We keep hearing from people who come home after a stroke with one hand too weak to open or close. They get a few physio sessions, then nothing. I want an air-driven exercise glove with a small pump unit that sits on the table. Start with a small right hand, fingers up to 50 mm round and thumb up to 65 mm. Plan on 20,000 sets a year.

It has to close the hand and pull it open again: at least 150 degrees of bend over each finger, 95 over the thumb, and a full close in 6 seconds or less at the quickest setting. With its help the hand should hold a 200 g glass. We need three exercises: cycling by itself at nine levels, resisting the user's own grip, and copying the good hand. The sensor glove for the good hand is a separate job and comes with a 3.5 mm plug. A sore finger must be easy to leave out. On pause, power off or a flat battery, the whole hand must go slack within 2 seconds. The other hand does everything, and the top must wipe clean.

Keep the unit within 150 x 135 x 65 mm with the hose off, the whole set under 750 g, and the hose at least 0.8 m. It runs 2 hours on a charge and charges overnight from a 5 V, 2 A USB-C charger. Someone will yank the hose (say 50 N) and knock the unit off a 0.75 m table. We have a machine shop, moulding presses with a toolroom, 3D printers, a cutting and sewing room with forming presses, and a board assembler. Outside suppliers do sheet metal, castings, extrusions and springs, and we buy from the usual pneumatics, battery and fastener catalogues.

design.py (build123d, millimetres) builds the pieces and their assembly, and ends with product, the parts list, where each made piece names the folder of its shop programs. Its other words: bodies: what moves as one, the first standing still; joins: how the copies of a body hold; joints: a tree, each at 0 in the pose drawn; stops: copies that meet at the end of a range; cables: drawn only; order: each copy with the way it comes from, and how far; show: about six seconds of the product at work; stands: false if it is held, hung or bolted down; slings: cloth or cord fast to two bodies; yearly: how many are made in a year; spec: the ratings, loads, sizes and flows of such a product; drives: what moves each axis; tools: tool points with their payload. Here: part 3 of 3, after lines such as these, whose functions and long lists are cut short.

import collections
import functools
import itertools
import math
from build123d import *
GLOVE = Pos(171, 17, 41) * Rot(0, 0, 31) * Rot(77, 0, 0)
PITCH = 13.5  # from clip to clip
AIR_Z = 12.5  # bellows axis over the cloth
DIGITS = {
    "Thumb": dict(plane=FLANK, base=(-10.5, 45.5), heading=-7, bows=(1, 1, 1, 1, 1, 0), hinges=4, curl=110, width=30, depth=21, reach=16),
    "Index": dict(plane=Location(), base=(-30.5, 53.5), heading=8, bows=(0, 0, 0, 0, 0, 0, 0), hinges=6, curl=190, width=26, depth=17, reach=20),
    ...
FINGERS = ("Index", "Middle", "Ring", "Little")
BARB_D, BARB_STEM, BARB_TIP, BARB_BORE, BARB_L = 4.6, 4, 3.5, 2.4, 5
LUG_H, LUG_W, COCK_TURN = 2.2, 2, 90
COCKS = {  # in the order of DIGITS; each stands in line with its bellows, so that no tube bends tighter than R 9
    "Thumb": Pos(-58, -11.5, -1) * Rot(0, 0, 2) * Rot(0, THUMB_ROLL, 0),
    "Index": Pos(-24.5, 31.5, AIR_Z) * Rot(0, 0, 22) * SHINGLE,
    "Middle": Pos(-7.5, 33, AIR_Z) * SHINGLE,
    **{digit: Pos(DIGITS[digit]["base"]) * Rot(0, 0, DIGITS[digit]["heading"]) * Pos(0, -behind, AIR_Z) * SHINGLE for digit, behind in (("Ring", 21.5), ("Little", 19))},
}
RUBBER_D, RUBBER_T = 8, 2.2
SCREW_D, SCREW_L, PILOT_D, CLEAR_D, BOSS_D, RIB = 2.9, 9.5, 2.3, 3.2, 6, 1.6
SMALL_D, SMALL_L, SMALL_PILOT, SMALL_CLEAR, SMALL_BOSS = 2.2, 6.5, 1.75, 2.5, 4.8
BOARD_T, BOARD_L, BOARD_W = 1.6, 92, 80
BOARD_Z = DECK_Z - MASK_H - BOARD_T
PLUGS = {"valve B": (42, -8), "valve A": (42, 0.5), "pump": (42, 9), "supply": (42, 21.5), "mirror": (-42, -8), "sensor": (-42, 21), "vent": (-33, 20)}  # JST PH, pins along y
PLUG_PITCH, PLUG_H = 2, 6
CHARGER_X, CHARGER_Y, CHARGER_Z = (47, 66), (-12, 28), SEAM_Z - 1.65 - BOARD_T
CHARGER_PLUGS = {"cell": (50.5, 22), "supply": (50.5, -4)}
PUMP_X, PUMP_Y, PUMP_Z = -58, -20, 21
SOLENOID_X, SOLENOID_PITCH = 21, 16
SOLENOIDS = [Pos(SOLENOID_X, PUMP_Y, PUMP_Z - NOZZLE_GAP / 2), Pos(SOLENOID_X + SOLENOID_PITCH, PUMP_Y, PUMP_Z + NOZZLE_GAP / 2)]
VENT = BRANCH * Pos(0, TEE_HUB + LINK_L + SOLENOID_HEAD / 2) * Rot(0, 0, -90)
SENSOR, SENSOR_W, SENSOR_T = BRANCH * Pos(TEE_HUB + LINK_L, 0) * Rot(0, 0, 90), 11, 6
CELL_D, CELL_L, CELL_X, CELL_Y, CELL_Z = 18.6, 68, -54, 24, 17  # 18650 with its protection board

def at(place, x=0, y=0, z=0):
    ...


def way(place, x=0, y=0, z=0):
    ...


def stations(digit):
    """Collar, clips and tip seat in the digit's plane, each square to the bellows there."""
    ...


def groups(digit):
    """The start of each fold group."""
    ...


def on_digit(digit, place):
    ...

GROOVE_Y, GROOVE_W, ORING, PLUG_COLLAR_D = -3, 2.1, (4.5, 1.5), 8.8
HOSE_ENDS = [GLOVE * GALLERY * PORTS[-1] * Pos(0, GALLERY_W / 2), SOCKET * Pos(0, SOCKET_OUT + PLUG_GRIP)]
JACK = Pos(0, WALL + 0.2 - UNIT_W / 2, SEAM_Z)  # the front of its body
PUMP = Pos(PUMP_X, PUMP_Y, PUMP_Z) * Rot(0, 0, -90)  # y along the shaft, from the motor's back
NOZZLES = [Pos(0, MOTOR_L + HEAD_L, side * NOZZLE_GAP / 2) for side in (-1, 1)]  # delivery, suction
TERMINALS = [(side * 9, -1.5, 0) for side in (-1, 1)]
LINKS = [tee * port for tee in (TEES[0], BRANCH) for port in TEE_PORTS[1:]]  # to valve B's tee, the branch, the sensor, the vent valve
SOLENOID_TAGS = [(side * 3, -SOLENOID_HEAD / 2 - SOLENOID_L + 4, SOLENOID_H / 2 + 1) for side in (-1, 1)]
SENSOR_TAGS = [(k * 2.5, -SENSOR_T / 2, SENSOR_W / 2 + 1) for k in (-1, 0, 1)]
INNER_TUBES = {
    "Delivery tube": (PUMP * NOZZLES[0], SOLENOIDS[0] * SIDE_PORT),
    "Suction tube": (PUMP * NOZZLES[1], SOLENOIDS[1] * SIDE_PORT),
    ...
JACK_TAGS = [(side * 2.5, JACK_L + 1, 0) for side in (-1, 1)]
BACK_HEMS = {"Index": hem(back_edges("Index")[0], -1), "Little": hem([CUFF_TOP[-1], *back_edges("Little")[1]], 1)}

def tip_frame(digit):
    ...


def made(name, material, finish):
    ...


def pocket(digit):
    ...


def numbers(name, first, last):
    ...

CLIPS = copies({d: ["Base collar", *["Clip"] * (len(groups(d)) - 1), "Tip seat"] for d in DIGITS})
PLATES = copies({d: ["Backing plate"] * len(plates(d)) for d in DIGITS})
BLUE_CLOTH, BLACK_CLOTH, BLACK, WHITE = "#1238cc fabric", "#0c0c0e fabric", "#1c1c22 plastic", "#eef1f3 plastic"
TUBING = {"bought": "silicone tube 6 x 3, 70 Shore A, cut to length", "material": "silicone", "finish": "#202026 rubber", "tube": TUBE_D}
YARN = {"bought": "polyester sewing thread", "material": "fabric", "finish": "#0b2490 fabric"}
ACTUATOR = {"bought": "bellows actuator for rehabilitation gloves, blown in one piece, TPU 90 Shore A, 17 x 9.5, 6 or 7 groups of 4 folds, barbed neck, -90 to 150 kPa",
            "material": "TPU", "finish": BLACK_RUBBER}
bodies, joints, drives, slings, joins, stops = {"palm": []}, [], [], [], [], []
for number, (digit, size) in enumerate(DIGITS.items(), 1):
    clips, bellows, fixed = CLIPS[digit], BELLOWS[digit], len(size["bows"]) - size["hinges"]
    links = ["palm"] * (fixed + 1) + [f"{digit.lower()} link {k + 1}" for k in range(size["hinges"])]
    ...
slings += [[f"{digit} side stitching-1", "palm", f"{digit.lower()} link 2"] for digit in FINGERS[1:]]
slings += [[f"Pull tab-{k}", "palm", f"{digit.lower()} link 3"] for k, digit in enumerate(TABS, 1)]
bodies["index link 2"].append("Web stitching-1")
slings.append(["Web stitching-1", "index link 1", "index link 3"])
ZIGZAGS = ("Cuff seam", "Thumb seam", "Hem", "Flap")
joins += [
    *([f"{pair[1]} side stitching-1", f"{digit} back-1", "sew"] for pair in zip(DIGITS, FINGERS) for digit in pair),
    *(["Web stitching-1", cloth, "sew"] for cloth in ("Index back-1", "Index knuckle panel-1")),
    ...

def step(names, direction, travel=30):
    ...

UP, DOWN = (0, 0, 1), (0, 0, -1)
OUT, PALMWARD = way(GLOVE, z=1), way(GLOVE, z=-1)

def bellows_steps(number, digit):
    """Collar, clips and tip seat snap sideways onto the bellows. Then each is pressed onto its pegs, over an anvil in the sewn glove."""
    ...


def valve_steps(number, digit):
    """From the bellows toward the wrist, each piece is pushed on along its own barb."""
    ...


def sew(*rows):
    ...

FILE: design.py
order = [
    {"group": "glove", "steps": [
        # The back is sewn up flat. All sewing is done before a holder goes on: the pegs stand only 4 mm high, and 3 mm or more from a seam
        {"put": ["Wrist band-1"]}, step("Cuff hook-1", way(GLOVE, y=-1), 40),
        *(step(f"{digit} back-1", OUT) for digit in DIGITS), *(step(f"{digit} knuckle panel-1", OUT) for digit in FINGERS), *(step(f"{digit} tip panel-1", OUT) for digit in DIGITS),
        sew("Thumb joint stitching-1", *(row for piece in ("Root seam", "Knuckle seam") for row in numbers(f"{piece} stitching", 1, len(FINGERS)))),
        sew("Web stitching-1", *(f"{digit} side stitching-1" for digit in FINGERS)),
        sew(*(f"{row} stitching-1" for row in ZIGZAGS), *numbers("Root stitching", 1, 2 * len(FINGERS))), sew(*(f"{digit} hem stitching-1" for digit in BACK_HEMS)),
        *(step(PLATES[digit], way(tip_frame(digit), z=-1), 8) for digit in DIGITS), step("Manifold pad-1", OUT), step("Manifold base-1", OUT),
        # The palm side
        *(step(f"{digit} sleeve-1", PALMWARD) for digit in FINGERS), *(step(f"{pocket(digit)}-1", way(tip_frame(digit), z=-1), 10) for digit in DIGITS),
        sew(*(f"{digit} tip stitching-1" for digit in DIGITS), *numbers("Edge stitching", 1, 2 * len(FINGERS))),
        step("Hook patch-1", OUT), step(numbers("Hook patch", 2, 4), PALMWARD),
        {"put": ["Thumb strap-1"], "in_place": "wound"}, step(numbers("Pull tab", 1, 2), PALMWARD),  # the patches go on with their straps, the tabs with their sleeves
        sew(*numbers("Patch stitching", 1, 4)),
        # The air side
        *(entry for number, digit in enumerate(DIGITS, 1) for entry in bellows_steps(number, digit)),
        *(entry for number, digit in enumerate(DIGITS, 1) for entry in valve_steps(number, digit)),
        *({"put": [f"{digit} valve tube-1"], "path": [way(GLOVE * COCKS[digit], y=-BARB_L), OUT * 30]} for digit in FINGERS),
        {"group": "hose", "steps": [
            {"put": ["Hose-1"]}, *(step(f"Ferrule-{k}", way(end, y=-1), 10) for k, end in enumerate(HOSE_ENDS, 1)),  # crimped once the barbs are in
            {"group": "gallery", "steps": [{"put": ["Distributor-1"]}, step("Distributor lid-1", OUT)]}, step("@gallery", way(GLOVE, y=1), 10),
            {"group": "plug", "steps": [{"put": ["Hose plug-1"]}, step("O-ring-1", (0, -1, 0), 10)]}, step("@plug", (0, -1, 0), 10)]},
        {"put": ["@hose"], "path": [way(GLOVE, y=-BARB_L), OUT * 30]}, step("Thumb valve tube-1", way(GLOVE, y=-1), 15),
        step("Manifold lid-1", OUT), step(numbers("Small screw", 7, 8), PALMWARD, 20), step("Manifold face-1", OUT)]},
    {"group": "unit", "steps": [
        {"put": ["Lower shell-1"]},
        {"group": "air side", "steps": [
            {"put": ["Air pump-1"]}, step("Foam sleeve-1", (-1, 0, 0), 45), step(["Delivery tube-1", "Suction tube-1"], (1, 0, 0), 10),
            step(numbers("Solenoid valve", 1, 2), (1, 0, 0), 10), step(["Pressure tube-1", "Vacuum tube-1"], (0, 1, 0), 10),
            {"group": "tees", "steps": [{"put": ["Tee-1"]}, *(step(copy, way(LINKS[0], y=1), 10) for copy in ("Link tube-1", "Tee-2"))]},
            *(step(copy, (0, 1, 0), 10) for copy in ("@tees", "Link tube-2", "Tee-3", "Link tube-4", "Vent valve-1", "Socket tube-1", "Air socket-1")),
            *(step(copy, (1, 0, 0), 10) for copy in ("Link tube-3", "Pressure sensor-1"))]},
        {"group": "cell", "steps": [{"put": ["Battery-1"]}, step("Cell foam-1", (-1, 0, 0), 50)]},
        step("@air side", UP, 50), step("@cell", UP, 50), step(["Pump clamp-1", "Cell clamp-1", "Mirror jack-1", "Charging board-1"], UP, 50),
        step([*numbers("Screw", 5, 8), *numbers("Small screw", 5, 6)], UP),
        {"group": "top", "steps": [
            {"put": ["Upper shell-1"]},
            {"group": "board", "steps": [{"put": ["Control board-1"]}, step(["Light mask-1", *numbers("Touch spring", 1, 5)], UP)]},
            step("@board", DOWN, 40), step(numbers("Small screw", 1, 4), DOWN, 40), step("Diffuser-1", UP), step("Window film-1", UP), step("Top panel-1", UP)]},
        step("@top", UP, 40), step([*numbers("Screw", 1, 4), *numbers("Rubber foot", 1, 4)], DOWN, 40)]},
    {"put": ["@unit"]}, step("@glove", (0, 1, 0), 15),
]


def curl(**shares):
    """Each named digit's hinges at a share of their range."""
    return {joint["name"]: round(joint["range"][1] * shares[digit], 1) for digit in shares for joint in joints if joint["name"].startswith(digit) and "flexes" in joint}


OPEN = curl(thumb=0, index=0, middle=0, ring=0, little=0)


def lead(diameter, colours, *places):
    """Wires side by side. Each place: the middle point, their way there, and the step from wire to wire."""
    middle = (len(colours) - 1) / 2
    return [{"d": diameter, "finish": f"{colour} plastic", "through": [["palm", Vector(point) + Vector(pitch) * (k - middle), Vector(heading).normalized()] for point, heading, pitch in places]}
            for k, colour in enumerate(colours)]


def terminals(place, tags, heading):
    first, last = at(place, *tags[0]), at(place, *tags[-1])
    return (first + last) / 2, heading, (last - first) / (len(tags) - 1)


def control_plug(name):
    return (*PLUGS[name], BOARD_Z - PLUG_H + 1), DOWN, ROW


def charger_plug(name, heading, pitch):
    return (*CHARGER_PLUGS[name], CHARGER_Z + BOARD_T + PLUG_H - 1), heading, pitch


LEFT, RIGHT, FRONT, REAR, ROW = (-1, 0, 0), (1, 0, 0), (0, -1, 0), (0, 1, 0), Vector(0, PLUG_PITCH)
LOOM_Z, PAIR, THREE, FIVE = 36, ("black", "red"), ("red", "black", "yellow"), ("red", "black", "yellow", "green", "orange")  # the leads run over the air side
# Rails: VBUS, 5 V 2 A from the USB-C inlet, feeds the charger (0.67 A) and, through a diode, VCC. VBAT, 3.7 V from the cell through its
# protection and the 2 A fuse, feeds the power key's latch; through Q5 it feeds VSW (1.36 A with the pump and two coils on), and
# through Q6 and Q7 VCC (0.1 A: controller, constant-current display driver and pressure sensor, all good from 2.7 to 5.5 V).
# Charging: VBUS wakes the controller, which shows CHRG and FULL on the three charge lamps, and opens Q7, so that VCC takes
# nothing from the cell and the charge ends at 67 mA. Through Q8 the controller resets the latch: after 5 idle minutes, or with a flat cell.
# Cell and thermistor: cell lead, 24 AWG, to J2 of the charging board. Supply lead (VBAT, GND, CHRG, FULL, VBUS), 24 AWG: its J3 to J1 of the control board.
# Pump, 1 A: Q1, J2, 24 AWG. Solenoid A (closes the hand) and B (opens it), 0.25 A each: Q2, J3 and Q3, J4, 26 AWG.
# Vent valve, 0.11 A while a session runs: Q4, J6, 26 AWG. Mirror jack and pressure sensor: filtered inputs, J5 and J7 (output yellow, GND black, VCC red), 26 AWG.
# Stopping: the pause key, the watchdog or a reset drops Q1 to Q4; the power key opens Q5 and Q6 without the controller. Then, as with
# a flat cell or a blown fuse, the vent valve falls open and the glove goes slack within a second.
# Each lead to the control board has a loop, so that it can be plugged in with the upper shell held 60 mm up.
cables = [
    *lead(1.3, THREE, charger_plug("cell", UP, ROW), ((46.5, 26, LOOM_Z + 1.5), (-1, 1, 0), ROW), ((30, 30, 33), (-1, -0.15, -0.3), ROW * 0.75),
          ((CELL_X + CELL_L - 4, CELL_Y, CELL_Z + CELL_D / 2), (-1, -0.2, -0.6), ROW * 0.75)),
    *lead(1.3, FIVE, control_plug("supply"), ((36, 20.5, LOOM_Z - 0.5), (-1, -0.3, 0), ROW * 0.75), ((22, 17, LOOM_Z - 0.5), LEFT, ROW * 0.75), ((17, 16.5, 30.5), DOWN, ROW * 0.75), ((22, 15, 25.5), RIGHT, ROW * 0.75),
          ((36, 12, 32.5), (1, 0, 0.2), ROW * 0.75), ((49, 12, 34), (1, -0.1, 0.3), ROW * 0.75), ((60, 3, LOOM_Z + 1.3), FRONT, (1.5, 0, 0)), ((55.3, -4, LOOM_Z + 1.3), LEFT, -ROW * 0.75), charger_plug("supply", DOWN, -ROW)),
    *lead(1.3, PAIR, control_plug("pump"), ((36, 9, LOOM_Z), LEFT, ROW), ((8, 9, LOOM_Z), LEFT, ROW), ((-46, 26, LOOM_Z), LEFT, ROW),
          ((PUMP_X - 2.5, 10, LOOM_Z - 1), (0, -1, -0.2), (-1.6, 0, 0.6)), terminals(PUMP * Pos(0, -0.5, 1), TERMINALS, DOWN)),
    *lead(1.1, PAIR, control_plug("valve A"), ((36, 0.5, LOOM_Z), LEFT, ROW), ((4, 2, LOOM_Z), LEFT, ROW), ((-2, -4, LOOM_Z), FRONT, (-2, 0, 0)), ((4, -10, LOOM_Z), RIGHT, -ROW),
          ((SOLENOID_X, -22, LOOM_Z - 1.5), FRONT, (-2, 0, 0)), terminals(SOLENOIDS[0] * Pos(0, 0, 0.5), SOLENOID_TAGS[::-1], (0, -0.4, -1))),
    *lead(1.1, PAIR, control_plug("valve B"), ((47, -13, LOOM_Z - 1), (1, -1, -0.5), (1.2, 1.2, 0)), ((54, -20, 24), DOWN, (1.6, 0, 0)), ((54, -25.5, 14), FRONT, (1.6, 0, 0)),
          ((54, -31, 24), UP, (1.6, 0, 0)), ((46, -28, LOOM_Z + 3), LEFT, (0, 1.6, 0)), terminals(SOLENOIDS[1], SOLENOID_TAGS[::-1], (0, -1, -0.3))),
    *lead(1.1, PAIR[::-1], control_plug("mirror"), ((-37, -8, LOOM_Z + 1), RIGHT, ROW), ((-20, 3, LOOM_Z + 2), RIGHT, ROW), ((-8.5, -12, LOOM_Z + 2), FRONT, (2, 0, 0)),
          ((-15, -22, LOOM_Z + 2.5), LEFT, -ROW), ((-21, -28, LOOM_Z + 2.5), FRONT, (2, 0, 0)), ((-15, -34, LOOM_Z + 2), RIGHT, ROW),
          terminals(JACK * Pos(0, 0, 0.5), JACK_TAGS, (0, -0.5, -1))),
    *lead(1.1, PAIR, control_plug("vent"), ((-38, 23, LOOM_Z + 2), (-1, 1, 0), (1.2, 1.2, 0)), ((-39, 38, LOOM_Z), (0.3, 1, 0), (1.6, 0, 0)),
          ((-25, 46, LOOM_Z - 2), RIGHT, -ROW), ((11, 42.5, LOOM_Z + 5), RIGHT, -ROW), ((16, 42.5, LOOM_Z), DOWN, -ROW), ((11, 42.5, LOOM_Z - 5), LEFT, -ROW),
          terminals(VENT * Pos(0, 0, 0.5), SOLENOID_TAGS, DOWN)),
    *lead(1.1, THREE[::-1], control_plug("sensor"), ((-35, 21, LOOM_Z - 3), RIGHT, ROW), ((-28, 30, LOOM_Z - 3), REAR, (-2, 0, 0)), ((-20, 40, LOOM_Z - 3), RIGHT, ROW),
          ((-13, 30, LOOM_Z - 2), FRONT, (2, 0, 0)), ((-5, 18, LOOM_Z), RIGHT, ROW), ((10, 25, LOOM_Z + 4), RIGHT, ROW),
          ((31, 24, LOOM_Z + 3), RIGHT, ROW), terminals(SENSOR * Pos(0, 0, 0.5), SENSOR_TAGS, DOWN)),
]
product = {
    "name": "Pneumatic hand rehabilitation robot glove with pump unit",
    "yearly": 20000,
    "pieces": {
        **made("Wrist band", "fabric", BLACK_CLOTH),
        **{name: entry for digit in DIGITS for piece in (f"{digit} back", *([f"{digit} knuckle panel", f"{digit} sleeve"] if digit in FINGERS else []), f"{digit} tip panel", pocket(digit))
           for name, entry in made(piece, "fabric", BLUE_CLOTH).items()},
        **made("Thumb strap", "fabric", BLUE_CLOTH), **made("Pull tab", "fabric", BLUE_CLOTH),
        **{f"{digit} tip stitching": YARN for digit in DIGITS}, **{f"{digit} side stitching": YARN for digit in FINGERS},
        **{f"{row} stitching": YARN for row in ("Edge", "Root", "Patch", "Root seam", "Knuckle seam", "Thumb joint", "Web")},
        **{f"{digit} hem stitching": YARN for digit in BACK_HEMS}, **{f"{row} stitching": {**YARN, "finish": "#26262c fabric"} for row in ZIGZAGS},
        **made("Hook patch", "fabric", BLACK_CLOTH), **made("Cuff hook", "fabric", BLACK_CLOTH), **made("Manifold pad", "fabric", BLACK_CLOTH),
        **made("Base collar", "PA6", "#2c2c36 plastic"), **made("Clip", "PA6", "#2c2c36 plastic"), **made("Tip seat", "PA6", "#2c2c36 plastic"), **made("Backing plate", "acetal (POM)", BLACK),
        **{f"Bellows {part}": ACTUATOR for part in ("inlet", "section", "bend", "tip")},
        **made("Valve body", "PP", WHITE), **made("Valve liner", "silicone", "#d8dcdc rubber"), **made("Valve plug", "acetal (POM)", WHITE),
        **{f"{digit} {kind} tube": TUBING for digit in DIGITS for kind in ("bellows", "valve")}, "Hose": TUBING,
        **made("Distributor", "PP", WHITE), **made("Distributor lid", "PP", WHITE),
        **made("Manifold base", "ABS", BLACK), **made("Manifold lid", "ABS", BLACK), **made("Manifold face", "PC", "#121012 plastic"),
        **made("Hose plug", "acetal (POM)", WHITE), **made("Air socket", "acetal (POM)", WHITE),
        "Ferrule": {"bought": "crimp ferrule for 6 mm hose, 5 long", "material": "brass C260", "finish": "nickel"},

        "O-ring": {"bought": f"ORING {ORING[0]}x{ORING[1]}", "material": "rubber NBR"},
        **made("Lower shell", "ABS", "#0c0c0c plastic"), **made("Upper shell", "ABS", "#1a36d0 plastic"),
        **made("Top panel", "PC", "#b0b0b4 clear"), **made("Window film", "PC", "#050505 plastic"), **made("Diffuser", "PC", "white plastic"),
        **made("Light mask", "ABS", "white plastic"), **made("Touch spring", "phosphor bronze", "bronze"),
        **made("Control board", "FR4", "green plastic"), **made("Charging board", "FR4", "green plastic"),
        **made("Pump clamp", "ABS", BLACK), **made("Cell clamp", "ABS", BLACK),
        "Air pump": {"bought": "diaphragm air pump with 385 DC motor, 3.7 V 3.7 W, 3.5 l/min, working at +100 and -60 kPa, relief at 120 kPa, suppressed", "finish": "zinc steel", "grams": 105},
        "Foam sleeve": {"bought": "EVA foam sleeve 28 x 2, cut to length", "material": "foam", "finish": "dark grey foam"},
        "Cell foam": {"bought": "EVA foam sleeve 18 x 2, cut to length", "material": "foam", "finish": "dark grey foam"},
        "Solenoid valve": {"bought": "miniature 3/2 solenoid air valve 20 x 15 x 13, 3.7 V 0.9 W, -70 to 150 kPa", "finish": "zinc steel", "grams": 18},
        "Vent valve": {"bought": "miniature 2/2 solenoid air valve 20 x 15 x 13, normally open, 3.7 V 0.4 W, -70 to 150 kPa", "finish": "zinc steel", "grams": 17},
        "Pressure sensor": {"bought": "gauge pressure sensor module with hose barb, -100 to 200 kPa, 3.7 V (2.5 to 5.5), ratiometric output", "finish": "black plastic", "grams": 2},
        "Tee": {"bought": "barbed tee for 3 mm bore", "material": "PP", "finish": WHITE},
        **{tube: {**TUBING, "finish": "#d8dcdc rubber"} for tube in (*INNER_TUBES, "Link tube")},
        "Battery": {"bought": "lithium cell 18650, 3.7 V 3.2 Ah, with protection board, thermistor and lead", "finish": "#3d8fd1 plastic", "grams": 48},
        "Mirror jack": {"bought": "3.5 mm jack socket with solder tags", "finish": "black plastic", "grams": 2},
        "Screw": {"bought": f"TAPPING {SCREW_D}x{SCREW_L}"}, "Small screw": {"bought": f"TAPPING {SMALL_D}x{SMALL_L}"},
        "Rubber foot": {"bought": f"FOOT {RUBBER_D}x{RUBBER_T}", "finish": "black rubber"},
    },
    "bodies": bodies, "joins": joins, "joints": joints, "stops": stops, "drives": drives, "slings": slings,
    "tools": [{"on": CLIPS[d][-1], "at": at(on_digit(d, stations(d)[-1])), "payload_kg": 0.04} for d in DIGITS],
    "cables": cables, "order": order,
    "show": [
        {"light": True, "seconds": 0.3},
        {"move": curl(thumb=0.55, index=0.85, middle=0.85, ring=0.8, little=0.7), "seconds": 1.7}, {"move": OPEN, "seconds": 1.4},
        {"move": {"index valve": COCK_TURN}, "seconds": 0.5},
        {"move": curl(thumb=0.9, middle=0.85, ring=0.8, little=0.7), "seconds": 1.5}, {"move": OPEN, "seconds": 1.2},
        {"move": {"index valve": 0}, "seconds": 0.4},
    ],
    "stands": False,
    "spec": {
        "grams": 675, "volts": 3.7, "watts": 5.4, "run_hours": 2,
        "loads": [{"in": copy, "bar": 1.5} for copy in ("Distributor-1", "Valve body-1", "Bellows section-1", "Air socket-1")],
        "flows": [{"of": "air", "bar": 1, "in": at(PUMP * NOZZLES[0], y=2), "out": at(on_digit(digit, groups(digit)[-1]), 0, PITCH / 2, AIR_Z),
                   "open": {f"{digit.lower()} valve": 0}, "shut": {f"{digit.lower()} valve": COCK_TURN}, "bore": 2} for digit in DIGITS],
    },
}
